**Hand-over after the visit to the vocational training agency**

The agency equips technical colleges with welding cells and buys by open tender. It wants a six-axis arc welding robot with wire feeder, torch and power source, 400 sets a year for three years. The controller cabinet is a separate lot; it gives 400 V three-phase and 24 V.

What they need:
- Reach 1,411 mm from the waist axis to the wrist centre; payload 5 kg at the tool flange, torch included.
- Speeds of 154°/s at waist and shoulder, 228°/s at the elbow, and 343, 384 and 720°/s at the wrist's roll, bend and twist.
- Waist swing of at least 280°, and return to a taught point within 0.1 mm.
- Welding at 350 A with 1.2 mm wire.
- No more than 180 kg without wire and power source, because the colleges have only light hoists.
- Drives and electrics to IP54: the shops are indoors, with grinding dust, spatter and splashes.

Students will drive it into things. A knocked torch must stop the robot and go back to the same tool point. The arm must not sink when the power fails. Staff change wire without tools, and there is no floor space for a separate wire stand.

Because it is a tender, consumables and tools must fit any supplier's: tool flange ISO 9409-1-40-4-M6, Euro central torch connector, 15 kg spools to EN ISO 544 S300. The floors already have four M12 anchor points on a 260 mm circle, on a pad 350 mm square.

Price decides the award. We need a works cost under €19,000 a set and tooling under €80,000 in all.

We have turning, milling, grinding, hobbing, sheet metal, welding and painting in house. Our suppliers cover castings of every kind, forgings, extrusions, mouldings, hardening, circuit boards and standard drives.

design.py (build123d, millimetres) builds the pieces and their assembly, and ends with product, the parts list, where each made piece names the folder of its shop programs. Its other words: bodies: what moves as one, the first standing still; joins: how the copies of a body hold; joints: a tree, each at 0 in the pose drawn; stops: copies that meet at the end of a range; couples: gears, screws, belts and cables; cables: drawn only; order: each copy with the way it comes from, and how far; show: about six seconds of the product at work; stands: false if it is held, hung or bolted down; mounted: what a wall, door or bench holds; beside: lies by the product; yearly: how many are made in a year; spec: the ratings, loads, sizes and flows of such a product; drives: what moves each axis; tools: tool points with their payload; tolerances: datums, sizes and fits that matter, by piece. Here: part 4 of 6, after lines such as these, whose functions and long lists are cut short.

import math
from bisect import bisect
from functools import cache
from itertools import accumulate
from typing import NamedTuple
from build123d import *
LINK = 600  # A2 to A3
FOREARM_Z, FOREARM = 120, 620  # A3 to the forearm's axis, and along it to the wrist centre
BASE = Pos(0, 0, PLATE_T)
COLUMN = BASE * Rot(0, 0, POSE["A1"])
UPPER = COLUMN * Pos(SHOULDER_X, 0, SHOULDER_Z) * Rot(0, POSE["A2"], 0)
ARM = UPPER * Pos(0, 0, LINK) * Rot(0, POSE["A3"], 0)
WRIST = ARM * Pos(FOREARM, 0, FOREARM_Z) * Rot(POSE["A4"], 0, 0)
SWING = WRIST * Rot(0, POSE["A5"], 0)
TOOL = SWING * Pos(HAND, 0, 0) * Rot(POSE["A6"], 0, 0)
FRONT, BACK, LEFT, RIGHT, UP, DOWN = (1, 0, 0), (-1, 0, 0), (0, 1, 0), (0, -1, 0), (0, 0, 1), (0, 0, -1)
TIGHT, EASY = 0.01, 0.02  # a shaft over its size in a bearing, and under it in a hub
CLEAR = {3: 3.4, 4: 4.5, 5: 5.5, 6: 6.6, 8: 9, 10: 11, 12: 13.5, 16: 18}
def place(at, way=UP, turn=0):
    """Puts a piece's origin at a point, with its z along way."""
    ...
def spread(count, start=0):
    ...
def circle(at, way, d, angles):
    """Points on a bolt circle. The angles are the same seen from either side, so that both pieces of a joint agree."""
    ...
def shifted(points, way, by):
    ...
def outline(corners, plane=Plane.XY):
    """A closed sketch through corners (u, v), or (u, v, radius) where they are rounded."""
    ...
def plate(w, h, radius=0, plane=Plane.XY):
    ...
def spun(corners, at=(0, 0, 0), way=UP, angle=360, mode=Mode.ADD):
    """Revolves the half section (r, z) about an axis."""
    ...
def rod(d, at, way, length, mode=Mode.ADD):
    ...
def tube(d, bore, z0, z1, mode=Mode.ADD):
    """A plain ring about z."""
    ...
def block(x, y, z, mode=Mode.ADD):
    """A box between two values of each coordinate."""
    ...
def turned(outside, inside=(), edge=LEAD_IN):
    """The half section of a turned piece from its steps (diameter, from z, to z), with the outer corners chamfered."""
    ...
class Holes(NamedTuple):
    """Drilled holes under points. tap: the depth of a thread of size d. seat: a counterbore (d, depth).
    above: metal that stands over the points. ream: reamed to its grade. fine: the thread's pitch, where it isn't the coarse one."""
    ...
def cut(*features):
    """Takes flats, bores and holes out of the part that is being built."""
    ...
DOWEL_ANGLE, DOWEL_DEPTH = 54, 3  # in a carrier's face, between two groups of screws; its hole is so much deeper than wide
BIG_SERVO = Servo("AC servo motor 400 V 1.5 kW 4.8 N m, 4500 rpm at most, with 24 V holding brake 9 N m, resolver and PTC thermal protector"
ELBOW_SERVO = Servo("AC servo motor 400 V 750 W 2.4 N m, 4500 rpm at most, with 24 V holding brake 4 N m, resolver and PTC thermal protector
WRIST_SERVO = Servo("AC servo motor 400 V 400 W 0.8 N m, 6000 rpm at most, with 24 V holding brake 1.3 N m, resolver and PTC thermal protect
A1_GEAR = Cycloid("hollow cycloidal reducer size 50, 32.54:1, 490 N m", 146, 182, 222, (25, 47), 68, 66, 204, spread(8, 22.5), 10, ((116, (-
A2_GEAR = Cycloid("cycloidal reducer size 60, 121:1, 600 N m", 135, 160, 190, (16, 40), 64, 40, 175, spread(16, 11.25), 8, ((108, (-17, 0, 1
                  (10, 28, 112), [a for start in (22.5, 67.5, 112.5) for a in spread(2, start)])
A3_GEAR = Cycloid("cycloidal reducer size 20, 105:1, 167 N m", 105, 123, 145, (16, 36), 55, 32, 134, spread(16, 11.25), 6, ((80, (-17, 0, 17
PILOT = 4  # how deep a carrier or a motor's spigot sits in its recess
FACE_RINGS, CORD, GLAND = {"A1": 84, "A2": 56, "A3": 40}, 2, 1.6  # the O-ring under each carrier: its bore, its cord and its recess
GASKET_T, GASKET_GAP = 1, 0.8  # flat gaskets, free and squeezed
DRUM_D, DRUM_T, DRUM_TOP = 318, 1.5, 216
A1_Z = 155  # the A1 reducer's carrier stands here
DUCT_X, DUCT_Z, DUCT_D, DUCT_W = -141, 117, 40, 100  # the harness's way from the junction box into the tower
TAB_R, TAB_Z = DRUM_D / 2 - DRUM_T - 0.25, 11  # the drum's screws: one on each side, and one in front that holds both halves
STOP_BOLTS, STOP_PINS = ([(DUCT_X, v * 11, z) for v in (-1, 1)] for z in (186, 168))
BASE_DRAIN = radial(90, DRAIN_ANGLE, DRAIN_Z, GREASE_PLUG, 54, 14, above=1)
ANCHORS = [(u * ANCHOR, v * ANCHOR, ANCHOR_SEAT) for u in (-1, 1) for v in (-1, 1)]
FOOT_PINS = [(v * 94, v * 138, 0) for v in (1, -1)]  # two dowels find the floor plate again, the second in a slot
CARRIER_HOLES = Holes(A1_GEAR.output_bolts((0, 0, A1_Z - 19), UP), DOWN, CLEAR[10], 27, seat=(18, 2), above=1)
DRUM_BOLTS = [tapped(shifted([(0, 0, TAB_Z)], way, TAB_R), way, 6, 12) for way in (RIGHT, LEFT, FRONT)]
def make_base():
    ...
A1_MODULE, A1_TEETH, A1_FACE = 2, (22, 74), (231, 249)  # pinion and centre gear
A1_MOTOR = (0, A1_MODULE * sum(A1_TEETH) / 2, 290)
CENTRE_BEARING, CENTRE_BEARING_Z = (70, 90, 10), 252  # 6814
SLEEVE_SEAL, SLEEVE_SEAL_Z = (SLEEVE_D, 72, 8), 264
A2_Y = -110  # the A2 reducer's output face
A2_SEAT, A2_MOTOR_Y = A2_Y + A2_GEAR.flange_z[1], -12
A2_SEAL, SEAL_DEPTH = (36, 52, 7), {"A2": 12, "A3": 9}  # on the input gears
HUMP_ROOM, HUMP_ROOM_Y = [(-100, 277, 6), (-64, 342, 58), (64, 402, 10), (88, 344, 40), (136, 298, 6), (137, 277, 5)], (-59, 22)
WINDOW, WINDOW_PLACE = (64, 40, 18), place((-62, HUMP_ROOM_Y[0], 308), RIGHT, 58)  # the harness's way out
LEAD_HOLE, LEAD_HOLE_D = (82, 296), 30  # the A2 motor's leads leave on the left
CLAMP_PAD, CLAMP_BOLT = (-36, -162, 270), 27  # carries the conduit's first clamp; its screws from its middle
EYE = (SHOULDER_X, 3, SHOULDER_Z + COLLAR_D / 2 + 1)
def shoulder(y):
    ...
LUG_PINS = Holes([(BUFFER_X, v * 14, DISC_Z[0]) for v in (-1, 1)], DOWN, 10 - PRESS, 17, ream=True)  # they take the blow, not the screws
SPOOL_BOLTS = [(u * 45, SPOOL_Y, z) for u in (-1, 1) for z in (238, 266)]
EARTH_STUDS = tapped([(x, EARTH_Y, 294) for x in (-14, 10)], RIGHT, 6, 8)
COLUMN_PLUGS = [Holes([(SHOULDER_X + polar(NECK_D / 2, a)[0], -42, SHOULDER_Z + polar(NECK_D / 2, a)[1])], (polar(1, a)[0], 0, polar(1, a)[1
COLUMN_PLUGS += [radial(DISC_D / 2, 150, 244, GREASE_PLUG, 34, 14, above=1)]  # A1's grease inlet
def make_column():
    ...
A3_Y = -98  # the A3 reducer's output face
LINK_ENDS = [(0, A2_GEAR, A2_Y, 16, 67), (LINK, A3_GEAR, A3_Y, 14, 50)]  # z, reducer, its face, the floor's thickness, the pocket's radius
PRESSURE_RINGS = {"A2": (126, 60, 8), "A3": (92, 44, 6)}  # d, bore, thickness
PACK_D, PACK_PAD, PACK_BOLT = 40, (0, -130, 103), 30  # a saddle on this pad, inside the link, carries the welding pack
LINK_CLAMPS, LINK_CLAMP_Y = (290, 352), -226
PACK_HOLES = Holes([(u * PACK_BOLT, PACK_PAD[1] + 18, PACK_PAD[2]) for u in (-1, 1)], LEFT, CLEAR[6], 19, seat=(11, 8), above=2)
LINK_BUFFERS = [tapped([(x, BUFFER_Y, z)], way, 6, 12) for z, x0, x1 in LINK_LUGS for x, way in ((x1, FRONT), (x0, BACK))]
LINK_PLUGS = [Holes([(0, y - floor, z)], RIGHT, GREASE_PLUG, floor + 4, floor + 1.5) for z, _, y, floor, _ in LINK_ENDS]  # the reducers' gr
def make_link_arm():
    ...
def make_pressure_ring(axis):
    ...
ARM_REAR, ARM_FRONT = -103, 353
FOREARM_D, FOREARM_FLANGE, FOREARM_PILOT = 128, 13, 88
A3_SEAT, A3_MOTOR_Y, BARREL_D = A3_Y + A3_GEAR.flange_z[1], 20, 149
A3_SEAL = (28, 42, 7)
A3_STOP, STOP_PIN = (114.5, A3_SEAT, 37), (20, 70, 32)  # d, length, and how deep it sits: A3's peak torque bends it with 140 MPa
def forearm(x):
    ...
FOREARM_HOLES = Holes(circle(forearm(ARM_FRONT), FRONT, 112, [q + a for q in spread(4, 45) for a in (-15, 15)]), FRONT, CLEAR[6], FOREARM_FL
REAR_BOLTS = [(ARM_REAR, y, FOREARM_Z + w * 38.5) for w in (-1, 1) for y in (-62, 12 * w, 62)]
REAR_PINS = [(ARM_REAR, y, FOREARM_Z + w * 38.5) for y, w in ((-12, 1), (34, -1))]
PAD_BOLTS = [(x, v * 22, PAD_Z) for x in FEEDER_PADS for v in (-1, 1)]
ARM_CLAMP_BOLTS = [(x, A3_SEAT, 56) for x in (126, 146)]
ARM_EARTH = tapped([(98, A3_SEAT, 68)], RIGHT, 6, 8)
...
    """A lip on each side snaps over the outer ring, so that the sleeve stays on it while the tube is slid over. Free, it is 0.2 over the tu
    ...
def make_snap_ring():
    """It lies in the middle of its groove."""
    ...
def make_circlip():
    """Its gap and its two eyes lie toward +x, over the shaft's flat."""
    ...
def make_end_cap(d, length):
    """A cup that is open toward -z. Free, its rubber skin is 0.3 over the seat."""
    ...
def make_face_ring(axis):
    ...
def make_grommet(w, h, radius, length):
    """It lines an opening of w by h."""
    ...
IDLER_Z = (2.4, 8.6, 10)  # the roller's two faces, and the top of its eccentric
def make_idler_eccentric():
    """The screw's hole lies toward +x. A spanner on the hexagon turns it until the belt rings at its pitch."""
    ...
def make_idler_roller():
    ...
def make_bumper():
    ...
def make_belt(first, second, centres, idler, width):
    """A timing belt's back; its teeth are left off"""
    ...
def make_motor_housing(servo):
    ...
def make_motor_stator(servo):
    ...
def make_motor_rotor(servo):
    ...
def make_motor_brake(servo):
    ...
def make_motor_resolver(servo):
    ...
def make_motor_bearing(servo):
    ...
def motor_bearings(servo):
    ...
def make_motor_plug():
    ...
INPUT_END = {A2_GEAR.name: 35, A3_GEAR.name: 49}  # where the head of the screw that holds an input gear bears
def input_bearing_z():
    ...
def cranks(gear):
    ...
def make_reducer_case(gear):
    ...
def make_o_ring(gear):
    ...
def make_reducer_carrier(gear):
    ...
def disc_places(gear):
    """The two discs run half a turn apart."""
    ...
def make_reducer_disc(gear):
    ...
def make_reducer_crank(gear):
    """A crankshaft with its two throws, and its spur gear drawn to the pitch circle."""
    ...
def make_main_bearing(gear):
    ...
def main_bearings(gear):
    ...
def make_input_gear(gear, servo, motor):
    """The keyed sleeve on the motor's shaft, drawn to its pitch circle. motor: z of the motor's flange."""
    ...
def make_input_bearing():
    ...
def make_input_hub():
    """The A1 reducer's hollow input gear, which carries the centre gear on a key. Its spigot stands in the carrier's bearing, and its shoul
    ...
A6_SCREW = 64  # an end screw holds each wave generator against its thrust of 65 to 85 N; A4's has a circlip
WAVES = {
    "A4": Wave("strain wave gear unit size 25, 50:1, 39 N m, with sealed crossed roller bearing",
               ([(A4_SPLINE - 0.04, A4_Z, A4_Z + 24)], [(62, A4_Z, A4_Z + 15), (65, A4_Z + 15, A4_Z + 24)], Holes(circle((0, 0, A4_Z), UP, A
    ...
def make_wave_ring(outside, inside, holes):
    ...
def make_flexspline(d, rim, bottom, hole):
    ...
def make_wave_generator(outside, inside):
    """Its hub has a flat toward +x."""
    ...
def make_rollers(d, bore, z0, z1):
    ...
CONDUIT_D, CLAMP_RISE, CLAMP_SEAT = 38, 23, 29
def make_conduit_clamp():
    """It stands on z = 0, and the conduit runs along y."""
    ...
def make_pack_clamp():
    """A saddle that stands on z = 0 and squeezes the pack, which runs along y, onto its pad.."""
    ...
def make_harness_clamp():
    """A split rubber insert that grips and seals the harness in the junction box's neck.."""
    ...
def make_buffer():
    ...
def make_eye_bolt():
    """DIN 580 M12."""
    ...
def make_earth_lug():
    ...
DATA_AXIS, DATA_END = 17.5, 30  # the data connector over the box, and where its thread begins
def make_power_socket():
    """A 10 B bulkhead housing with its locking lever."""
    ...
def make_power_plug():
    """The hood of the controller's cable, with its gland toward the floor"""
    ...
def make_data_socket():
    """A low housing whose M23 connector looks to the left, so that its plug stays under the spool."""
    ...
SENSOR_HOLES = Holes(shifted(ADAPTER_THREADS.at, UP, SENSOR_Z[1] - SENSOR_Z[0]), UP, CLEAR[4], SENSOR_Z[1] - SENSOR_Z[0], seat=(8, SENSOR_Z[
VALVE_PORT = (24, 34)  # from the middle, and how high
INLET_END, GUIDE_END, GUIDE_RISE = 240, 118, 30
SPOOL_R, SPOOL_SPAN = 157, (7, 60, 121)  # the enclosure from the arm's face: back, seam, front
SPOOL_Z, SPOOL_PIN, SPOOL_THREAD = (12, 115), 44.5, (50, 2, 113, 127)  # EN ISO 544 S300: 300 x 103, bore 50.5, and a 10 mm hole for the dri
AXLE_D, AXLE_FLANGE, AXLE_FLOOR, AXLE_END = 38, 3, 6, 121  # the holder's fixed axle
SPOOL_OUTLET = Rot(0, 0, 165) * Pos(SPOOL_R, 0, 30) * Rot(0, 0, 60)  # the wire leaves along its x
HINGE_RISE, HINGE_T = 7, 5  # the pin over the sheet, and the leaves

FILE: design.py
def make_hinge_leaf(side):
    """The leaf with the pin lies toward +y, the other toward -y. Their ribs meet when the door is turned over."""
    x, y = HINGE[0] / 2, HINGE[1] / 2
    with BuildPart() as leaf:
        block((-x, x), (side * HINGE_RISE, side * y), (0, HINGE_T))
        block((-x, x), (side * (y - 2), side * y), (HINGE_T, HINGE_RISE))
        for x0, x1 in ((-x, -10.1), (10.1, x)) if side > 0 else ((-9.9, 9.9),):
            rod(2 * HINGE_RISE - 0.6, (x0, 0, HINGE_RISE), FRONT, x1 - x0)
            block((x0, x1), (side, side * HINGE_RISE), (0, HINGE_T))
        rod(5 if side > 0 else 5.1, (-11, 0, HINGE_RISE), FRONT, 22, Mode.ADD if side > 0 else Mode.SUBTRACT)
        cut(Holes([(u * HINGE_HOLES[0], side * HINGE_HOLES[1], HINGE_T) for u in (-1, 1)], UP, CLEAR[3], HINGE_T))
    return leaf.part


LATCH_THREADS = Holes([(x - LATCH_AT[0], 0, -HOOD_T) for x, _, _ in LATCH_HOLES.at], UP, 3, 9, 9)


def make_latch_case():
    """It lies behind the door; z = 0 is the door's outside, and y is up."""
    with BuildPart() as case:
        extrude(plate(46, 44, 3, Plane.XY.offset(-HOOD_T)), -10)
        extrude(plate(*LATCH_BEZEL, Plane.XY.offset(-HOOD_T)), HOOD_T + 2)
        extrude(plate(18, 22, 2, Plane((0, 2, -HOOD_T))), HOOD_T + 2, mode=Mode.SUBTRACT)
        block((-6.1, 6.1), (-22, 10 + LATCH_TRAVEL), (-HOOD_T - 4.5, -HOOD_T), Mode.SUBTRACT)
        cut(LATCH_THREADS)
    return case.part


def make_latch_bolt():
    """Its bevelled end reaches 6 behind the skirt, and its thumb piece stands through the door. The unit's own spring lies in a bore of the bolt and holds it out."""
    face, back = -HOOD_T - 0.2, -HOOD_T - 4.4
    with BuildPart() as bolt:
        extrude(outline([(10, back), (10, face), (-31, face), (-31, face - 0.6), (-26, back)], Plane.YZ), 6, both=True)
        block((-5, 5), (-9, -3), (face, 4))
    return bolt.part


def make_wire_drive():
    """A foot, a roll plate with four rolls about the wire's line, and the gear motor behind it."""
    floor, y = VALVE_AT[2], WIRE_Y + 12
    with BuildPart() as drive:
        block((DRIVE_X - 54, DRIVE_X + 54), (y, 4), (floor, floor + 6))
        block((DRIVE_X - 54, DRIVE_X + 50), (y, y + 14), (floor, WIRE_Z + 55))
        for u in (-1, 1):
            for w in (-1, 1):
                rod(30, (DRIVE_X + u * 26, y, WIRE_Z + w * 15.6), RIGHT, 18)
        spun(turned([(76, 0, 36), (62, 36, 112)], edge=3), (DRIVE_X, y + 14, WIRE_Z), LEFT)
        cut(Holes(shifted(DRIVE_BOLTS, UP, 6), UP, CLEAR[4], 6))
    return drive.part


def make_gas_valve():
    with BuildPart() as valve:
        extrude(plate(24, 52, 3), 4)
        extrude(plate(30, 26, 3), 24)
        rod(28, (0, 0, 24), UP, 32)
        rod(9, (-28, 0, 14), FRONT, 56)
        for u in (-1, 1):
            rod(10, (u * VALVE_PORT[0], 0, 9), UP, VALVE_PORT[1] - 9)
        cut(Holes([(0, v * 20, 4) for v in (-1, 1)], UP, CLEAR[4], 4))
    return valve.part


def make_spool_axle():
    """The hub turns between its collar and its lip, and is braked on them."""
    back, end = SPOOL_SPAN[0], AXLE_END + 3
    with BuildPart() as axle:
        spun(turned([(60, 0, AXLE_FLANGE), (AXLE_D, AXLE_FLANGE, AXLE_FLOOR), (48, AXLE_FLOOR, back), (AXLE_D, back, AXLE_END), (AXLE_D + 4, AXLE_END, end)], edge=0))
        rod(AXLE_D - 5, (0, 0, AXLE_FLOOR), UP, end, Mode.SUBTRACT)
        cut(Holes(circle((0, 0, AXLE_FLOOR), UP, AXLE_CIRCLE, spread(3, 90)), UP, CLEAR[6], AXLE_FLOOR))
    return axle.part


def make_spool_hub():
    """The mandrel that turns with the spool, with its drive pin."""
    back, (d, _, _, end) = SPOOL_SPAN[0], SPOOL_THREAD
    with BuildPart() as hub:
        spun(turned([(104, back, SPOOL_Z[0]), (d, SPOOL_Z[0], end)], [(AXLE_D + 0.2, back, AXLE_END), (AXLE_D + 5, AXLE_END, end)]))
        rod(9, (SPOOL_PIN, 0, SPOOL_Z[0]), UP, 12)
    return hub.part


def make_spool_case():
    """The back half of the enclosure, with its ribs and the lid's catch."""
    back, seam, _ = SPOOL_SPAN
    with BuildPart() as case:
        spun([(AXLE_D / 2, AXLE_FLANGE), (58, AXLE_FLANGE), (62, back), (SPOOL_R, back, 6), (SPOOL_R, seam - 3), (SPOOL_R + 4, seam - 3), (SPOOL_R + 4, seam), (SPOOL_R - 3, seam),
              (SPOOL_R - 3, back + 3, 3), (60, back + 3), (56, AXLE_FLOOR), (AXLE_D / 2, AXLE_FLOOR)])
        for angle in spread(12, 15):
            extrude(Rot(0, 0, angle) * Pos(102, 0, back - 5) * plate(86, 5), 6)
        tube(SPOOL_R + 44, SPOOL_R + 34, back - 5, back + 1)
        for angle in range(-80, -49, 10):
            extrude(Rot(0, 0, angle) * Pos(SPOOL_R + 2, 0, back + 6) * plate(6, 4), seam - back - 12)
        extrude(Rot(0, 0, -65) * Pos(SPOOL_R + 3, 0, seam - 22) * plate(10, 26, 2), 16)
        with Locations(SPOOL_OUTLET):
            Cylinder(5, 40, rotation=(0, 90, 0), mode=Mode.SUBTRACT)
    return case.part

def make_spool_lid():
    _, seam, front = SPOOL_SPAN
    with BuildPart() as lid:
        spun([(0, front + 12), (60, front + 12, 200), (SPOOL_R, front - 1, 8), (SPOOL_R, seam + 3), (SPOOL_R + 6, seam + 3), (SPOOL_R + 6, seam - 5), (SPOOL_R + 3.5, seam - 5), (SPOOL_R + 3.5, seam - 3),
              (SPOOL_R + 4, seam - 3), (SPOOL_R + 4, seam), (SPOOL_R - 3, seam), (SPOOL_R - 3, front - 3.5, 5), (60, front + 9, 197), (0, front + 9)])
    return lid.part


def make_wire_spool():
    z0, z1 = SPOOL_Z
    with BuildPart() as spool:
        spun(turned([(300, z0, z0 + 5), (270, z0 + 5, z1 - 5), (300, z1 - 5, z1)], [(50.5, z0, z1)], 0.8))
        rod(10, (SPOOL_PIN, 0, z0), UP, 20, Mode.SUBTRACT)
    return spool.part


def make_spool_nut():
    with BuildPart() as nut:
        spun(turned([(84, SPOOL_Z[1], SPOOL_Z[1] + 4), (66, SPOOL_Z[1] + 4, SPOOL_THREAD[3])], [(SPOOL_THREAD[0], SPOOL_Z[1], SPOOL_THREAD[3])], 0.8))
    return nut.part


GUIDE_THREADS = Holes(GUIDE_BOLTS, DOWN, 6, 16, 16)


def make_wire_guide():
    """The wire conduit's coupling; the wire leaves toward +x."""
    with BuildPart() as guide:
        extrude(plate(26, 46, 3), GUIDE_RISE + 16)
        spun([(0, 0), (15, 0), (15, 42, 2), (11, 46), (11, 62), (10, 62), (6.5, GUIDE_END), (0, GUIDE_END)], (0, 0, GUIDE_RISE), FRONT)
        rod(5, (-14, 0, GUIDE_RISE), FRONT, GUIDE_END + 15, Mode.SUBTRACT)
        cut(GUIDE_THREADS)
    return guide.part


ROLLER_THREAD = Holes([(0, 0, 0)], DOWN, 10, 18, 18)


def make_guide_roller():
    with BuildPart() as roller:
        spun(turned([(18, 0, 8), (30, 8, 48)], edge=1))
        cut(ROLLER_THREAD)
    return roller.part


# ---------------------------------------------------------------- power source on its water cooler: the origin is the front left corner, on the floor
WELDER = Pos(-607, -195) * Rot(0, 0, 10)
CABINET_W, CABINET_D, CABINET_Z, RECESS = 275, 570, (20, 243, 268, 714), 8  # z: the cooler's bottom and top, the source's bottom and top
PANEL_Y = RECESS - 2
PANEL_KEYS = [(46, 634), (188, 634), (46, 603), *((x, 573) for x in (46, 75, 118, 145, 188, 217))]
MAIN_SWITCHES = [(226, -4, 484), (238, 0, 201)]
BUS_BOX, IO_BOX = ((18, 258), (200, 400), (CABINET_Z[3], 778)), ((-42, 0), (460, 565), (500, 690))
FILLER, LEVEL = (96, 0, 170), (26, 120, 95)  # the sight glass: x, z and length
SEAM, PLINTH, FRAME_Y = 1, 44, 12  # the seams' width, the cooler's plinth, and the depth of the source's front frame
PANEL_AT = (CABINET_W / 2, 614)
PANEL_LAMPS = [*((x + 9 * k, 636) for x in (68, 129) for k in range(5)), *((x, 589 + 6 * k) for x in (67, 126, 141, 194, 222) for k in range(4))]
IO_SOCKET = (-21, 510)
PACK_OUTLET = (CABINET_W / 2, CABINET_D, 300)


def front(x, z, y=RECESS):
    return WELDER * place((x, y, z), RIGHT)


CONTROL_SOCKETS = [front(136, 303), *(WELDER * place((BUS_BOX[0][0], y, 745), BACK) for y in (250, 295, 340, 380)), *(WELDER * place((*IO_SOCKET, z), way) for z, way in zip(IO_BOX[2], (DOWN, UP)))]


def make_cooler():
    low, top, *_ = CABINET_Z
    with BuildPart() as cooler:
        extrude(Pos(CABINET_W / 2, CABINET_D / 2, low) * plate(CABINET_W, CABINET_D, 4), top - low)
        for y in (0, CABINET_D - 60):
            block((0, CABINET_W), (y, y + 60), (8, low))
            for x in (0, CABINET_W - 55):
                block((x, x + 55), (y, y + 60), (0, 8))
        for z in range(58, 152, 13):
            extrude(outline([(0, z + 8), (-4, z + 1), (-4, z), (0, z)], Plane.YZ.offset(188)), 73)
        for z in (188, 216):
            rod(13, (186, 0, z), RIGHT, 3)
        block((0, CABINET_W), (0, SEAM), (PLINTH, PLINTH + SEAM), Mode.SUBTRACT)
        for k in range(11):
            z = LEVEL[1] + LEVEL[2] * (k / 10 - 0.5)
            block((LEVEL[0] - (12 if k % 5 else 15), LEVEL[0] - 8), (0, 0.4), (z - 0.4, z + 0.4), Mode.SUBTRACT)
        for y, z in ((18, 45), (18, 130), (18, 228), (180, 232), (380, 232), (552, 45), (552, 130), (552, 228), (285, 32)):
            rod(9, (0, y, z), BACK, 4)
    return cooler.part


def make_power_source():
    _, foot, low, top = CABINET_Z
    with BuildPart() as source:
        extrude(Pos(CABINET_W / 2, CABINET_D / 2, low) * plate(CABINET_W, CABINET_D, 5), top - low)
        block((3, CABINET_W - 3), (3, CABINET_D - 3), (foot, low))
        block((12, CABINET_W - 12), (0, RECESS), (low + 6, top - 14), Mode.SUBTRACT)
        block((58, CABINET_W - 58), (0, 2 * RECESS), (low - 12, low - 4), Mode.SUBTRACT)
        for x in (0, CABINET_W):
            block((x - SEAM, x + SEAM), (FRAME_Y, FRAME_Y + SEAM), (low, top), Mode.SUBTRACT)
        block((0, CABINET_W), (FRAME_Y, FRAME_Y + SEAM), (top - SEAM, top), Mode.SUBTRACT)
        for z in (332, 516):
            block((12, CABINET_W - 12), (1, RECESS), (z, z + 14))
        block((182, CABINET_W - 12), (MAIN_SWITCHES[0][1], RECESS), (446, 520))
        for z in range(354, 425, 16):
            block((24, CABINET_W - 24), (RECESS, RECESS + 8), (z, z + 6), Mode.SUBTRACT)
        with Locations(*[(x, y, z) for x in (0, CABINET_W) for y in (88, 215) for z in range(352, 540, 10)]):
            Box(6, 90, 4, mode=Mode.SUBTRACT)
        for y, z in ((22, 285), (22, 420), (22, 550), (22, 680), (290, 280), (548, 285), (548, 420)):
            rod(9, (0, y, z), BACK, 4)
        for y in (18, CABINET_D - 44):
            arch = [(14, top), (24, top + 30, 14), (CABINET_W / 2, top + 52, 300), (CABINET_W - 24, top + 30, 14), (CABINET_W - 14, top), (CABINET_W - 48, top),
                    (CABINET_W - 56, top + 18, 8), (CABINET_W / 2, top + 32, 250), (56, top + 18, 8), (48, top)]
            extrude(outline(arch, Plane.XZ.offset(-y)), -26)
        for box in (BUS_BOX, IO_BOX):
            block(*box)
        block((BUS_BOX[0][0] - 2, BUS_BOX[0][1] + 2), (BUS_BOX[1][0] - 2, BUS_BOX[1][1] + 2), (BUS_BOX[2][1] - 3, BUS_BOX[2][1]))
        for y in (BUS_BOX[1][0] + 10, BUS_BOX[1][1] - 10):
            for x in (BUS_BOX[0][0] + 10, BUS_BOX[0][1] - 10):
                rod(8, (x, y, BUS_BOX[2][1]), UP, 2.5)
        for z in (IO_BOX[2][0] + 10, IO_BOX[2][1] - 10):
            for y in (IO_BOX[1][0] + 10, IO_BOX[1][1] - 10):
                rod(8, (IO_BOX[0][0], y, z), BACK, 2.5)
        block((IO_BOX[0][0] + 3, IO_BOX[0][0] + 3 + SEAM), (IO_BOX[1][0], IO_BOX[1][0] + SEAM), IO_BOX[2], Mode.SUBTRACT)
        for z in range(580, 645, 16):
            rod(5, (IO_SOCKET[0], IO_BOX[1][0], z), LEFT, 2, Mode.SUBTRACT)
        for z in (758, 768):
            rod(4, (152, BUS_BOX[1][0], z), LEFT, 2, Mode.SUBTRACT)
        rod(CONDUIT_D + 8, PACK_OUTLET, LEFT, 12)
    return source.part


def make_control_panel():
    with BuildPart() as panel:
        extrude(plate(243, 156, 2), 2)
        with Locations(*[(x - PANEL_AT[0], z - PANEL_AT[1], 2) for x, z in PANEL_LAMPS]):
            Cylinder(1.5, 1)
    return panel.part


@cache
def make_tile(w, h, t):
    """A display, key, switch plate or sight glass."""
    with BuildPart() as tile:
        extrude(plate(w, h, 2), t)
    return tile.part


@cache
def make_knob(d, height):
    """A knob, socket or cap."""
    with BuildPart() as knob:
        spun([(0, 0), (d / 2, 0), (d / 2, 0.3 * height), (0.42 * d, 0.3 * height), (0.4 * d, height, 2), (0, height)])
    return knob.part


def make_control_socket():
    with BuildPart() as socket:
        extrude(plate(36, 36, 3), 2)
        add(make_knob(34, 20))
    return socket.part


def make_switch_handle():
    with BuildPart() as handle:
        spun([(0, 0), (26, 0), (24, 14, 3), (0, 14)])
        extrude(outline([(-24, -6, 2), (30, -4, 2), (30, 4, 2), (-24, 6, 2)]), 30)
    return handle.part


def make_filler_neck():
    with BuildPart() as neck:
        extrude(outline([(0, -34), (-30, -34, 14), (-62, 4, 6), (-62, 14), (0, 14)], Plane.YZ.offset(-30)), 60)
        fillet([e for f in neck.faces().filter_by(Plane.YZ) for e in f.edges() if e.center().Y < -1 and e.center().Z < 13], 5)
    return neck.part

# ---------------------------------------------------------------- where the units sit
# Each reducer's frame in the link that carries its case, and in the link that carries its carrier.
CASES = {"A1": COLUMN * Pos(0, 0, A1_Z), "A2": COLUMN * place(shoulder(A2_Y), LEFT), "A3": ARM * place((0, A3_Y, 0), LEFT)}
CARRIERS = {"A1": BASE * Pos(0, 0, A1_Z), "A2": UPPER * place((0, A2_Y, 0), LEFT), "A3": UPPER * place((0, A3_Y, LINK), LEFT)}
REDUCERS = {"A1": (A1_GEAR, "column", "base", "centre gear"), "A2": (A2_GEAR, "column", "link", "A2 rotor"), "A3": (A3_GEAR, "arm", "link", "A3 rotor")}  # bodies of case, carrier, input

PINION_AT = COLUMN * Pos(*A1_MOTOR[:2]) * Rot(0, 0, 180 / A1_TEETH[0])
MOTORS = {"A1": COLUMN * place(A1_MOTOR, DOWN, -90), "A2": COLUMN * place(shoulder(A2_MOTOR_Y), RIGHT), "A3": ARM * place((0, A3_MOTOR_Y, 0), RIGHT),
          **{axis: ARM * place(seat, FRONT) for axis, seat in MOTOR_SEATS.items()}}
ROTORS = {**MOTORS, "A1": PINION_AT * place((0, 0, A1_MOTOR[2]), DOWN), "A6": MOTORS["A6"] * Rot(0, 0, 90)}
MOTOR_SIZES = {"Large motor": (BIG_SERVO, ("A1", "A2"), "column"), "Elbow motor": (ELBOW_SERVO, ("A3",), "arm"), "Wrist motor": (WRIST_SERVO, ("A4", "A5", "A6"), "arm")}
SERVOS = {axis: (size, servo, axes.index(axis) + 1, body) for size, (servo, axes, body) in MOTOR_SIZES.items() for axis in axes}
PLUGS = {axis: [MOTORS[axis] * at for at in servo.plugs()] for axis, (_, servo, _, _) in SERVOS.items()}

SPINE = ARM * place(forearm(0), FRONT)  # z along the forearm
A6_SPINE = SPINE * Rot(0, 0, 90)
BELT_X, BELT_Y = {"A4": -82, "A5": -101}, {"A5": -54, "A6": -43}  # where each belt's first edge lies
MESH = 180 / BEVEL_TEETH  # one gear of a pair stands half a tooth on
CARTRIDGES = {"A5 bevel": WRIST * place((CROSS_X["A5"], 0, 0), RIGHT, MESH), "A6 bevel": WRIST * place((CROSS_X["A6"], 0, 0), RIGHT, MESH),
              "hub bevel": SWING * place((0, 0, 0), RIGHT, 3 * MESH), "A6 pinion": SWING * place((0, 0, 0), FRONT)}
CARTRIDGE_HOMES = {"A5 bevel": ("wrist", "Wrist housing-1", "Long bevel shaft-1"), "A6 bevel": ("wrist", "Wrist housing-1", "Short bevel shaft-1"),
                   "hub bevel": ("swing", "Swing body-1", "Hub bevel shaft-1"), "A6 pinion": ("swing", "Swing body-1", "Long bevel shaft-2")}
LONG_BEVELS = {"A5": WRIST * place((CROSS_X["A5"], 0, 0), BACK), "A6": WRIST * place((CROSS_X["A6"], 0, 0), BACK, -90)}
CROSS_SHAFT, SWING_CROSS, SWING_SPINE = WRIST * place((0, 0, 0), LEFT), SWING * place((0, 0, 0), LEFT), CARTRIDGES["A6 pinion"]
WRIST_SPINE, FLANGE = WRIST * place((0, 0, 0), FRONT), TOOL * place((0, 0, 0), FRONT)
TORCH, TORCH_END = FLANGE * Pos(0, TORCH_Y), FLANGE * NECK_END
PULLEY_PLACES = {
    "Motor pulley": [("A4 rotor", ARM * place((BELT_X["A4"], MOTOR_Y["A4"], FOREARM_Z), FRONT))],
    "A5 motor pulley": [("A5 rotor", ARM * place((BELT_X["A5"], MOTOR_Y["A5"], FOREARM_Z), FRONT))],
    "A4 shaft pulley": [("A4 shaft", ARM * place(forearm(BELT_X["A4"] + 10), BACK))],
    "A5 shaft pulley": [("A5 shaft", ARM * place(forearm(BELT_X["A5"] + 10), BACK))],
    "A6 drive pulley": [("A6 bevel", CARTRIDGES["A6 bevel"] * place((0, 0, 7 - BELT_Y["A6"]), DOWN))],
    "A6 hub pulley": [("hub bevel", CARTRIDGES["hub bevel"] * Pos(0, 0, -BELT_Y["A6"]))],
    "A5 small pulley": [("A5 bevel", CARTRIDGES["A5 bevel"] * Pos(0, 0, -BELT_Y["A5"]))],
    "A5 large pulley": [("A5 cross shaft", WRIST * place((0, BELT_Y["A5"] - 7, 0), LEFT))],
}
BELTS = {  # the two pulleys, their distance, the roller's place, the belt's width, its frame and the body that carries both
    "A4 belt": ("A4 shaft pulley", "Motor pulley", MOTOR_Y["A4"], (), 9, SPINE * Pos(0, 0, BELT_X["A4"]), "arm"),
    "A5 belt": ("A5 shaft pulley", "A5 motor pulley", -MOTOR_Y["A5"], (), 9, SPINE * Pos(0, 0, BELT_X["A5"]) * Rot(0, 0, 180), "arm"),
    **{f"{axis} wrist belt": (*pair, -CROSS_X[axis], (IDLERS[axis][0] - CROSS_X[axis], IDLERS[axis][1]), 6, WRIST * place((CROSS_X[axis], BELT_Y[axis], 0), RIGHT), "wrist")
       for axis, pair in (("A5", ("A5 small pulley", "A5 large pulley")), ("A6", ("A6 drive pulley", "A6 hub pulley")))},
}
IDLER_PLACES = [WRIST * place((x, BELT_Y[axis] + 2, z), RIGHT) for axis, (x, z) in IDLERS.items()]
IDLER_SPACER = POCKET_Y - BELT_Y["A5"] - 2
BEARINGS = {  # place; the outer ring's body and seat; the inner ring's body and seat
    "6801": [(CARTRIDGES[body] * Pos(0, 0, z), home, f"Bevel sleeve-{k + 1}", body, shaft) for k, (body, (home, _, shaft)) in enumerate(CARTRIDGE_HOMES.items()) for z in (SLEEVE_Z[0], SLEEVE_Z[1] - 5)],
    "6803": [(SPINE * Pos(0, 0, ARM_REAR - 5), "arm", "Motor plate-1", "A5 shaft", "A5 shaft-1"), (SPINE * Pos(0, 0, BELT_X["A4"]), "A4 shaft", "A4 shaft pulley-1", "A5 shaft", "A5 shaft-1"),
             (WRIST_SPINE * Pos(0, 0, A5_SHOULDER), "wrist", "Centring ring-1", "A5 shaft", "A5 shaft-1")],
    "6805": [(SPINE * Pos(0, 0, A4_BEARING[0]), "arm", "A4 housing-1", "A4 shaft", "A4 shaft-1"), (CROSS_SHAFT * Pos(0, 0, FORK_BEARING_Y), "wrist", "Wrist housing-1", "swing", "Bevel sleeve-3")],
    "696": [(WRIST_SPINE * Pos(0, 0, NOSE_BEARING_X), "wrist", "Wrist housing-1", "A6 rotor", "A6 shaft-1"), (CROSS_SHAFT * Pos(0, 0, CROSS_BEARING), "wrist", "Fork cap-1", "A5 cross shaft", "A5 cross shaft-1")],
    "MR128": [*((SPINE * Pos(0, 0, x), "A5 shaft", f"Bearing sleeve-{k + 1}", "A6 rotor", "A6 shaft-1") for k, x in enumerate(STEADY_X)),
              (CARTRIDGES["hub bevel"] * Pos(0, 0, 50.2), "hub bevel", "A6 hub pulley-1", "A5 cross shaft", "A5 cross shaft-1")],
    "6814": [(COLUMN * Pos(0, 0, CENTRE_BEARING_Z), "column", "Column-1", "centre gear", "A1 input gear-1")],
}
END_CAPS = [("wrist", WRIST_SPINE * Pos(0, 0, NOSE[0][0] - 4), "Wrist housing-1"), ("wrist", CROSS_SHAFT * Pos(0, 0, FORK_CAP_Y - 2), "Fork cap-1"),
            ("flange", FLANGE * Pos(0, 0, -FLANGE_T - 1.5), "A6 output hub-1")]
END_WASHERS = [("A6 rotor", WRIST_SPINE * Pos(0, 0, NOSE_BEARING_X + 5)), ("A5 cross shaft", CROSS_SHAFT * Pos(0, 0, CROSS_BEARING + 5))]
MOTOR_WASHERS = [MOTORS[axis] * place(p, DOWN) for axis in WAVES for p in WRIST_SERVO.bolts((0, 0, -WRIST_SERVO.flange), UP)]
DATA_AT = BASE * Pos(DATA_PLUG) * place((0, DATA_END + 1, DATA_AXIS), LEFT)
SENSOR_PLUG = FLANGE * LEAD_HOLES[0].seats()[0]
TOOL_PINS = [FLANGE * at * Pos(0, 0, -5) for holes in (SENSOR_PIN, STEM_PIN, TORCH_PINS) for at in holes.seats()]

CLAMPS = [("column", COLUMN * place(CLAMP_PAD, RIGHT, 90)), *(("link", UPPER * place((0, LINK_CLAMP_Y, z), RIGHT)) for z in LINK_CLAMPS),
          ("arm", ARM * place(ARM_CLAMP, FRONT, 90)), ("arm", ARM * place(HOSE_CLAMP, LEFT))]
BUFFERS = [("column", COLUMN * holes.seats()[0]) for holes in BLOCK_STUDS] + [("link", UPPER * holes.seats()[0]) for holes in LINK_BUFFERS]
EARTH_LUGS = [*(COLUMN * at * Rot(0, 0, turn) for at, turn in zip(EARTH_STUDS.seats(), (10, 40))), BASE * BOX_EARTH.seats()[0] * Rot(0, 0, 180), ARM * ARM_EARTH.seats()[0] * Rot(0, 0, -90)]
FACE_RING_PLACES = {axis: at * Pos(0, 0, -GLAND / 2) for axis, at in CARRIERS.items()}
RING_PLACES = {axis: CARRIERS[axis] * Pos(0, 0, -end[3] - size[2]) for (axis, size), end in zip(PRESSURE_RINGS.items(), LINK_ENDS)}
PACK_CLAMP = UPPER * place(PACK_PAD, RIGHT)
BOARD_AT = BASE * place((LID_X + BOARD_GAP, 0, BOARD_Z), FRONT)
RAILS = [ARM * Pos(0, v * RAIL_Y, RAIL_Z) for v in (-1, 1)]
PACK_GROMMET = ARM * place(PACK_INLET, FRONT) * Pos(0, 0, -2)
HINGES = [ARM * Pos(x, HINGE_Y, HOOD_TOP + HOOD_T) for x in HINGE_X]
INLET, EURO = (ARM * place((x, WIRE_Y, WIRE_Z), way) for x, way in zip(FEEDER_X, (BACK, FRONT)))
LATCH, SPOOL_AT = ARM * place(LATCH_AT, RIGHT), COLUMN * place(SPOOL, LEFT)


# ---------------------------------------------------------------- screws: standard, body, and where each head bears
def on(frame, points, way, rise=0):
    return [frame * place(p, way) for p in shifted(points, way, rise)]


def heads(frame, holes, rise=0):
    return [frame * at * Pos(0, 0, rise) for at in holes.seats()]


def set_screw(frame, holes, tip, length):
    """A set screw whose tip stands so far from the axis."""
    return frame * place(Vector(0, 0, holes.at[0][2]) + Vector(holes.way) * (tip + length), holes.way)


def pulley_screw(name, length):
    (body, frame), pulley = PULLEY_PLACES[name][0], PULLEYS[name]
    return f"ISO4026 M{pulley.screw}x{length}", body, [set_screw(frame, pulley.set_hole(), pulley.bores[0][0] / 2 - FLAT, length)]


def motor_screws(axis, length, washer=0):
    _, servo, _, body = SERVOS[axis]
    return f"ISO4762 M{servo.bolt}x{length}", body, on(MOTORS[axis], servo.bolts((0, 0, 0), UP), DOWN, servo.flange + washer)


def plug_screws(length, body, frame, groups):
    return f"ISO4026 M{groups[0].d}x{length}", body, [at for holes in groups for at in heads(frame, holes)]


def case_screws(axis, length):
    gear, body, *_ = REDUCERS[axis]
    return f"ISO4762 M{gear.bolt}x{length}", body, on(CASES[axis], gear.flange_bolts((0, 0, gear.flange_z[0]), UP), DOWN)


SCREWS = {
    "anchors": ("ISO4017 M16x30", "base", on(BASE, ANCHORS, UP, 3)),
    "drum": ("ISO4762 M6x12", "base", [at for holes in DRUM_BOLTS for at in heads(BASE, holes, DRUM_D / 2 - TAB_R)]),
    "junction box": ("ISO4762 M6x90", "base", heads(BASE, NECK_SEATS)),
    "box lid": ("ISO7380 M4x10", "base", on(BASE, LID_BOLTS, BACK, GASKET_GAP + LID_T)),
    "power socket": ("ISO4762 M4x12", "base", on(BASE, POWER_BOLTS, LEFT, 4)),
    "stop dog": ("ISO4762 M10x70", "base", on(BASE, STOP_BOLTS, BACK, DUCT_X - DOG_SIDE[-1][0])),
    "base grease": plug_screws(10, "base", BASE, [BASE_DRAIN]), "link grease": plug_screws(10, "link", UPPER, LINK_PLUGS),
    "wrist grease": plug_screws(10, "wrist", WRIST, WRIST_PLUGS), "swing grease": plug_screws(6, "swing", SWING, SWING_PLUGS),
    "data socket": ("ISO4762 M4x12", "base", on(BASE, DATA_BOLTS, UP, 3)),
    "board": ("ISO7380 M3x8", "base", on(BOARD_AT, [(u, v, BOARD[2]) for u, v in BOARD_HOLES], UP)),
    "A1 carrier": ("ISO4762 M10x35", "base", heads(BASE, CARRIER_HOLES)),
    "A1 case": case_screws("A1", 40), "A2 case": case_screws("A2", 40), "A3 case": case_screws("A3", 30),
    "A1 motor": motor_screws("A1", 25), "A2 motor": motor_screws("A2", 25), "A3 motor": motor_screws("A3", 20),
    **{f"{axis} motor": motor_screws(axis, 16, 0.8) for axis in WAVES},
    "A2 input gear": ("ISO4762 M6x20", "A2 rotor", on(CASES["A2"], [(0, 0, INPUT_END[A2_GEAR.name])], DOWN)),
    "A3 input gear": ("ISO4762 M6x40", "A3 rotor", on(CASES["A3"], [(0, 0, INPUT_END[A3_GEAR.name])], DOWN)),
    "A1 pinion": ("ISO4026 M5x6", "A1 rotor", [set_screw(PINION_AT, PINION_SET, BIG_SERVO.shaft / 2, 6)]),
    "buffer block": ("ISO4762 M8x25", "column", heads(COLUMN, BLOCK_HOLES)),
    "column grease": plug_screws(10, "column", COLUMN, COLUMN_PLUGS),
    "earth": ("ISO4762 M6x8", "column", heads(COLUMN, EARTH_STUDS, 1.5)),
    "box earth": ("ISO4762 M6x8", "base", heads(BASE, BOX_EARTH, 1.5)), "arm earth": ("ISO4762 M6x8", "arm", heads(ARM, ARM_EARTH, 1.5)),
    "spool arm": ("ISO4762 M8x20", "column", on(COLUMN, SPOOL_BOLTS, LEFT, SPOOL_T)),
    "spool axle": ("ISO4762 M6x12", "column", heads(COLUMN, SPOOL_THREADS, AXLE_FLOOR)),
    "wire guide": ("ISO4762 M6x20", "column", on(COLUMN * GUIDE, GUIDE_BOLTS, DOWN, SPOOL_T)),
    "guide roller": ("ISO4017 M10x20", "column", on(COLUMN * ROLLER, [(0, 0, 0)], DOWN, SPOOL_T)),
    **{f"{axis} carrier": (kind, "link", on(at, REDUCERS[axis][0].output_bolts((0, 0, 0), UP), DOWN)) for (axis, at), kind in zip(RING_PLACES.items(), ("ISO4762 M8x35", "ISO4762 M6x30"))},
    "pack clamp": ("ISO4762 M6x20", "link", heads(UPPER, PACK_HOLES)),
    **{f"clamp {k + 1}": (f"ISO4762 M6x{35 if k > 2 else 40}", body, on(at, [(u * CLAMP_BOLT, 0, CLAMP_SEAT) for u in (-1, 1)], UP)) for k, (body, at) in enumerate(CLAMPS)},
    "arm grease": plug_screws(10, "arm", ARM, ARM_PLUGS), "arm vent": ("ISO7380 M6x8", "arm", heads(ARM, ARM_VENT)),
    "clamp bracket": ("ISO4762 M6x16", "arm", on(ARM, ARM_CLAMP_BOLTS, RIGHT, BRACKET_T)),
    "motor plate": ("ISO4762 M5x20", "arm", on(ARM, REAR_BOLTS, BACK, ARM_REAR - PLATE_BACK)),
    "forearm": ("ISO4762 M6x25", "arm", on(ARM, FOREARM_HOLES.at, BACK, FOREARM_FLANGE)),
    "A4 spline": ("ISO4762 M4x25", "arm", heads(SPINE, A4_HOUSING_HOLES)),
    "A4 retainer": ("ISO7380 M4x8", "arm", heads(SPINE, RETAINER_THREADS, RETAINER[2])),
    "A4 output": ("ISO4762 M4x16", "wrist", on(WRIST, WRIST_HOLES.at, FRONT, WRIST_FLANGE)),
    "fork": ("ISO4762 M4x16", "wrist", heads(WRIST, FORK_HOLES)),
    "wrist cover": ("ISO4762 M4x16", "wrist", heads(WRIST, COVER_HOLES)),
    "A5 spline": ("ISO4762 M3x20", "swing", heads(SWING_CROSS, WAVES["A5"].spline[2])),
    "A6 spline": ("ISO4762 M4x14", "swing", heads(SWING_SPINE, WAVES["A6"].spline[2])),
    "tool flange": ("ISO4762 M3x12", "flange", heads(FLANGE, FLANGE_HOLES)),
    "adapter": ("ISO4762 M6x20", "flange", heads(FLANGE, ADAPTER_HOLES)),
    "sensor": ("ISO4762 M4x16", "flange", heads(FLANGE, SENSOR_HOLES)),
    "holder": ("ISO4762 M6x35", "flange", heads(FLANGE, HOLDER_HOLES)),
    "torch": ("ISO4762 M5x20", "flange", on(FLANGE, TORCH_HOLES.at, RIGHT, 10)),
    "holder sides": ("ISO4762 M5x8", "flange", heads(FLANGE, HOLDER_SIDE_HOLES)),
    "A4 motor pulley": pulley_screw("Motor pulley", 6), "A5 motor pulley": pulley_screw("A5 motor pulley", 6),
    "A4 shaft pulley": pulley_screw("A4 shaft pulley", 6), "A5 shaft pulley": pulley_screw("A5 shaft pulley", 5),
    "A6 bevel pulley": pulley_screw("A6 drive pulley", 6), "hub bevel pulley": pulley_screw("A6 hub pulley", 6),
    "A5 bevel pulley": pulley_screw("A5 small pulley", 6), "A5 large pulley": pulley_screw("A5 large pulley", 10),
    "key hole": plug_screws(6, "arm", ARM, [KEY_HOLE]), "hub key hole": plug_screws(6, "wrist", WRIST, [HUB_KEY_HOLE]),
    "A5 bevel gear": ("ISO4026 M4x4", "A5 shaft", [set_screw(LONG_BEVELS["A5"], BEVEL_SETS["A5 bevel gear"], 8.5 - EASY / 2 - FLAT, 4)]),
    **{name: ("ISO7380 M3x8", body, [at * Pos(0, 0, 1)]) for name, (body, at) in zip(("A6 shaft", "A5 generator"), END_WASHERS)},

    "A6 generator": ("ISO4762 M4x12", "A6 pinion", [SWING_SPINE * Pos(0, 0, A6_SCREW)]),
    **{f"{axis} idler": (f"ISO7380 M4x{length}", "wrist", [at * Pos(IDLER_THROW, 0, IDLER_Z[2])]) for axis, at, length in zip(IDLERS, IDLER_PLACES, (30, 16))},
    "feeder bracket": ("ISO4762 M6x12", "arm", on(ARM, PAD_BOLTS, UP, FEEDER_BRACKET.t)),
    "feeder case": ("ISO4762 M5x45", "arm", on(ARM, RAIL_BOLTS, UP, RAIL[1] + CASE_T + BUSH[1])),
    "feeder skirt": ("ISO7380 M5x16", "arm", heads(ARM, SKIRT_HOLES[0])),
    "skirt threads": ("ISO7380 M3x5", "arm", heads(ARM, SKIRT_THREADS)),
    "feeder hood": ("ISO7380 M5x16", "arm", heads(ARM, SKIRT_HOLES[1])),
    "door hinges": ("ISO7380 M3x8", "door", heads(ARM, HINGE_THREADS[0], HINGE_T)), "hood hinges": ("ISO7380 M3x8", "arm", heads(ARM, HINGE_THREADS[1], HINGE_T)),
    "latch": ("ISO7380 M3x10", "door", heads(ARM, LATCH_HOLES)),
    "wire inlet": ("ISO7380 M4x10", "arm", heads(ARM, SOCKET_THREADS[0], 6)),
    "Euro socket": ("ISO7380 M4x10", "arm", heads(ARM, SOCKET_THREADS[1], 6)),
    "wire drive": ("ISO7380 M4x10", "arm", on(ARM, DRIVE_BOLTS, UP, 6)),
    "gas valve": ("ISO7380 M4x8", "arm", heads(ARM, VALVE_THREADS, 4)),
    "hose bracket": ("ISO7380 M4x10", "arm", heads(ARM, HOSE_THREADS, HOSE_BRACKET.t)),
}
SCREW_KINDS = sorted({kind for kind, _, _ in SCREWS.values()})
# Locked: all set screws and plugs, the screws that turn with a shaft or carry the link, and those that clamp thin plate and stretch too little to stay tight.
LOCKED = ("ISO4026", "ISO4017 M10x20", "ISO4762 M6x12", "ISO4762 M6x16", "ISO4762 M6x20", "ISO4762 M6x30", "ISO4762 M6x40", "ISO4762 M8x20", "ISO4762 M8x35", "ISO4762 M4x12",
          "ISO7380 M3x5", "ISO7380 M3x8", "ISO7380 M4", "ISO7380 M5")


def screw_name(kind):
    return kind + ", thread lock" * kind.startswith(LOCKED)


def screws(kind):
    return [at * make_screw(kind) for name, _, places in SCREWS.values() if name == kind for at in places]


def screw_copies(key):
    """The names of one set's copies."""
    kind, _, places = SCREWS[key]
    before = sum(len(p) for name, _, p in list(SCREWS.values())[:list(SCREWS).index(key)] if name == kind)
    return [f"{screw_name(kind)}-{before + k + 1}" for k in range(len(places))]


def motor_parts(size, make, places=(Pos(),), frames=MOTORS):
    servo, axes, _ = MOTOR_SIZES[size]
    return [frames[axis] * at * make(servo) for axis in axes for at in places]


def races(size, outer):
    return [row[0] * make_race(size, outer) for row in BEARINGS[size]]


def carrier_dowel(axis):
    gear = REDUCERS[axis][0]
    d, length, _ = gear.dowel
    return CARRIERS[axis] * Pos(gear.dowel_at((0, 0, d + DOWEL_DEPTH - 0.5 - length), UP)) * make_ring(d, 0, length)


def make_shim(bore, d):
    return make_ring(d, bore + 0.05, SHIM)


def pulleys(name):
    return [at * make_pulley(name) for _, at in PULLEY_PLACES[name]]


def belt(name):
    return BELTS[name][5] * make_belt(*BELTS[name][:5])


if __name__ == "__main__":
    assembly = Compound(children=[
        BASE * make_floor_plate(),  # Floor plate-1
        BASE * make_base(),  # Base-1
        BASE * make_drum_cover(),  # Drum cover-1
        BASE * make_left_drum_cover(),  # Left drum cover-1
        BASE * make_cable_sleeve(),  # Cable sleeve-1
        BASE * make_junction_box(),  # Junction box-1
        BASE * place((BOX_X[1], 0, DUCT_Z), FRONT) * make_harness_clamp(),  # Harness clamp-1
        BASE * make_box_gasket(),  # Box gasket-1
        BASE * make_box_lid(),  # Box lid-1
        BOARD_AT * make_resolver_board(),  # Resolver board-1
        *[at * make_ring(4.2, 3, BOARD_GAP) for at in on(BASE, STANDOFFS, FRONT)],  # Standoff
        BASE * POWER_AT * make_power_socket(),  # Power socket-1
        BASE * POWER_AT * make_power_plug(),  # Power plug-1
        BASE * Pos(DATA_PLUG) * make_data_socket(),  # Data socket-1
        DATA_AT * make_motor_plug(),  # Data plug-1
        BASE * make_stop_dog(),  # Stop dog-1
        *[at * make_ring(10, 0, 30) for at in (*on(BASE, STOP_PINS, BACK, -15), *on(COLUMN, LUG_PINS.at, DOWN, -15))],  # Stop dowel
        *[at * make_ring(30, 17, 3) for at in on(BASE, ANCHORS, UP)],  # Anchor washer
        *(BASE * Pos(x, y, -9) * make_ring(8, 0, 20) for x, y, _ in FOOT_PINS),  # Foot dowel

        CASES["A1"] * make_reducer_case(A1_GEAR),  # A1 reducer case-1
        CASES["A1"] * make_o_ring(A1_GEAR),  # A1 reducer O-ring-1
        *[CASES["A1"] * at * make_main_bearing(A1_GEAR) for at in main_bearings(A1_GEAR)],  # A1 main bearing
        CARRIERS["A1"] * make_reducer_carrier(A1_GEAR),  # A1 carrier-1
        *[CARRIERS["A1"] * at * make_reducer_disc(A1_GEAR) for at in disc_places(A1_GEAR)],  # A1 cycloid disc
        *[CARRIERS["A1"] * at * make_reducer_crank(A1_GEAR) for at in cranks(A1_GEAR)],  # A1 crank
        CARRIERS["A1"] * Pos(0, 0, input_bearing_z()) * make_input_bearing(),  # A1 input bearing-1
        CASES["A1"] * make_input_hub(),  # A1 input gear-1
        COLUMN * make_centre_gear(),  # Centre gear-1
        PINION_AT * make_a1_pinion(),  # A1 pinion-1
        COLUMN * place((0, 0, SLEEVE_SEAL_Z + SLEEVE_SEAL[2]), DOWN) * make_lip_seal(*SLEEVE_SEAL),  # A1 seal-1
        FACE_RING_PLACES["A1"] * make_face_ring("A1"),  # A1 face O-ring-1
        COLUMN * make_column(),  # Column-1
        COLUMN * WINDOW_PLACE * make_grommet(*WINDOW, 10),  # Window grommet-1
        COLUMN * place((LEAD_HOLE[0], HUMP_ROOM_Y[1], LEAD_HOLE[1]), LEFT) * make_grommet(LEAD_HOLE_D, LEAD_HOLE_D, 0, 10),  # Lead grommet-1
        COLUMN * make_buffer_block(),  # Buffer block-1
        *[at * make_buffer() for _, at in BUFFERS],  # Buffer
        COLUMN * Pos(EYE) * make_eye_bolt(),  # Eye bolt-1
        *[at * make_earth_lug() for at in EARTH_LUGS],  # Earth lug
        *[at * make_conduit_clamp() for _, at in CLAMPS],  # Conduit clamp

        CASES["A2"] * make_reducer_case(A2_GEAR),  # A2 reducer case-1
        CASES["A2"] * make_o_ring(A2_GEAR),  # A2 reducer O-ring-1
        *[CASES["A2"] * at * make_main_bearing(A2_GEAR) for at in main_bearings(A2_GEAR)],  # A2 main bearing
        CARRIERS["A2"] * make_reducer_carrier(A2_GEAR),  # A2 carrier-1
        *[CARRIERS["A2"] * at * make_reducer_disc(A2_GEAR) for at in disc_places(A2_GEAR)],  # A2 cycloid disc
        *[CARRIERS["A2"] * at * make_reducer_crank(A2_GEAR) for at in cranks(A2_GEAR)],  # A2 crank
        CASES["A2"] * make_input_gear(A2_GEAR, BIG_SERVO, A2_MOTOR_Y - A2_Y),  # A2 input gear-1
        MOTORS["A2"] * Pos(0, 0, PILOT + SEAL_DEPTH["A2"] - A2_SEAL[2]) * make_lip_seal(*A2_SEAL),  # A2 seal-1
        UPPER * make_link_arm(),  # Link arm-1
        FACE_RING_PLACES["A2"] * make_face_ring("A2"),  # A2 face O-ring-1
        FACE_RING_PLACES["A3"] * make_face_ring("A3"),  # A3 face O-ring-1
        RING_PLACES["A2"] * make_pressure_ring("A2"),  # A2 pressure ring-1
        RING_PLACES["A3"] * make_pressure_ring("A3"),  # A3 pressure ring-1
        carrier_dowel("A2"),  # A2 dowel-1
        carrier_dowel("A3"),  # A3 dowel-1
        PACK_CLAMP * make_pack_clamp(),  # Pack clamp-1

        CASES["A3"] * make_reducer_case(A3_GEAR),  # A3 reducer case-1
        CASES["A3"] * make_o_ring(A3_GEAR),  # A3 reducer O-ring-1
        *[CASES["A3"] * at * make_main_bearing(A3_GEAR) for at in main_bearings(A3_GEAR)],  # A3 main bearing
        CARRIERS["A3"] * make_reducer_carrier(A3_GEAR),  # A3 carrier-1
        *[CARRIERS["A3"] * at * make_reducer_disc(A3_GEAR) for at in disc_places(A3_GEAR)],  # A3 cycloid disc
        *[CARRIERS["A3"] * at * make_reducer_crank(A3_GEAR) for at in cranks(A3_GEAR)],  # A3 crank
        CASES["A3"] * make_input_gear(A3_GEAR, ELBOW_SERVO, A3_MOTOR_Y - A3_Y),  # A3 input gear-1
        MOTORS["A3"] * Pos(0, 0, PILOT + SEAL_DEPTH["A3"] - A3_SEAL[2]) * make_lip_seal(*A3_SEAL),  # A3 seal-1
        ARM * make_arm(),  # Arm-1
        ARM * place(A3_STOP, RIGHT) * Pos(0, 0, -STOP_PIN[2]) * make_ring(STOP_PIN[0], 0, STOP_PIN[1]),  # Stop pin-1
        ARM * make_clamp_bracket(),  # Clamp bracket-1
        ARM * make_motor_plate(),  # Motor plate-1
        *[at * make_ring(5, 0, 16) for at in on(ARM, REAR_PINS, BACK, -8)],  # Plate dowel
        *[ARM * Pos(x, y, BELT_CAP_Z) * make_end_cap(BELT_PORT, 5) for x, y, _ in BELT_PORTS],  # Belt cap

        *motor_parts("Large motor", make_motor_housing),  # Large motor housing
        *motor_parts("Large motor", make_motor_stator),  # Large motor stator
        *motor_parts("Large motor", make_motor_rotor, frames=ROTORS),  # Large motor rotor
        *motor_parts("Large motor", make_motor_brake),  # Large motor brake
        *motor_parts("Large motor", make_motor_resolver),  # Large motor resolver
        *motor_parts("Large motor", make_motor_bearing, motor_bearings(BIG_SERVO)),  # Large motor bearing
        *motor_parts("Elbow motor", make_motor_housing),  # Elbow motor housing
        *motor_parts("Elbow motor", make_motor_stator),  # Elbow motor stator
        *motor_parts("Elbow motor", make_motor_rotor, frames=ROTORS),  # Elbow motor rotor
        *motor_parts("Elbow motor", make_motor_brake),  # Elbow motor brake
        *motor_parts("Elbow motor", make_motor_resolver),  # Elbow motor resolver
        *motor_parts("Elbow motor", make_motor_bearing, motor_bearings(ELBOW_SERVO)),  # Elbow motor bearing
        *motor_parts("Wrist motor", make_motor_housing),  # Wrist motor housing
        *motor_parts("Wrist motor", make_motor_stator),  # Wrist motor stator
        *motor_parts("Wrist motor", make_motor_rotor, frames=ROTORS),  # Wrist motor rotor
        *motor_parts("Wrist motor", make_motor_brake),  # Wrist motor brake
        *motor_parts("Wrist motor", make_motor_resolver),  # Wrist motor resolver
        *motor_parts("Wrist motor", make_motor_bearing, motor_bearings(WRIST_SERVO)),  # Wrist motor bearing
        *[at * make_motor_plug() for pair in PLUGS.values() for at in pair],  # Motor plug
        *[at * make_ring(9, 4.3, 0.8) for at in MOTOR_WASHERS],  # Motor washer

        *pulleys("Motor pulley"),  # Motor pulley
        *pulleys("A5 motor pulley"),  # A5 motor pulley
        *pulleys("A4 shaft pulley"),  # A4 shaft pulley
        *pulleys("A5 shaft pulley"),  # A5 shaft pulley
        *pulleys("A6 drive pulley"),  # A6 drive pulley
        *pulleys("A6 hub pulley"),  # A6 hub pulley
        *pulleys("A5 small pulley"),  # A5 small pulley
        *pulleys("A5 large pulley"),  # A5 large pulley
        belt("A4 belt"),  # A4 belt-1
        belt("A5 belt"),  # A5 belt-1
        belt("A5 wrist belt"),  # A5 wrist belt-1
        belt("A6 wrist belt"),  # A6 wrist belt-1
        *[at * make_idler_eccentric() for at in IDLER_PLACES],  # Idler eccentric
        *[at * make_idler_roller() for at in IDLER_PLACES],  # Idler roller
        WRIST * place(IDLER_BOLTS[0], RIGHT) * make_ring(10, 4.2, IDLER_SPACER),  # Idler spacer-1
        A6_SPINE * make_coupling(),  # Coupling-1
        SPINE * make_shaft("A4 shaft"),  # A4 shaft-1
        SPINE * make_shaft("A5 shaft"),  # A5 shaft-1
        A6_SPINE * make_shaft("A6 shaft"),  # A6 shaft-1
        *[SPINE * Pos(0, 0, x) * make_bearing_sleeve() for x in STEADY_X],  # Bearing sleeve
        *[A6_SPINE * Pos(0, 0, x) * make_snap_ring() for _, x, _ in SNAP_GROOVES],  # Snap ring
        *[at * make_ring(8, 3.2, 1) for _, at in END_WASHERS],  # End washer
        SPINE * make_a4_housing(),  # A4 housing-1
        SPINE * make_bearing_retainer(),  # Bearing retainer-1
        SPINE * Pos(0, 0, A4_CLIP) * make_circlip(),  # Circlip-1
        WRIST_SPINE * make_wave_ring(*WAVES["A4"].spline),  # A4 circular spline-1
        WRIST_SPINE * make_wave_ring(*WAVES["A4"].output),  # A4 output ring-1
        WRIST_SPINE * make_flexspline(*WAVES["A4"].cup),  # A4 flexspline-1
        WRIST_SPINE * make_wave_generator(*WAVES["A4"].generator),  # A4 wave generator-1
        WRIST_SPINE * make_rollers(*WAVES["A4"].rollers),  # A4 crossed roller bearing-1

        WRIST * make_wrist_housing(),  # Wrist housing-1
        WRIST * make_wrist_gasket(),  # Wrist gasket-1
        WRIST * make_wrist_cover(),  # Wrist cover-1
        WRIST_SPINE * Pos(0, 0, WRIST_REAR) * make_centring_ring(),  # Centring ring-1
        WRIST_SPINE * Pos(0, 0, WRIST_REAR - 2.5) * make_lip_seal(*WRIST_SEAL),  # Wrist seal-1
        CROSS_SHAFT * make_fork_cap(),  # Fork cap-1
        *[at * make_end_cap(16, 4) for _, at, _ in END_CAPS],  # Nose cap
        *[WRIST * holes.seats()[0] * make_bumper() for holes in BUMPER_HOLES],  # Bumper
        LONG_BEVELS["A5"] * make_bevel("A5 bevel gear"),  # A5 bevel gear-1
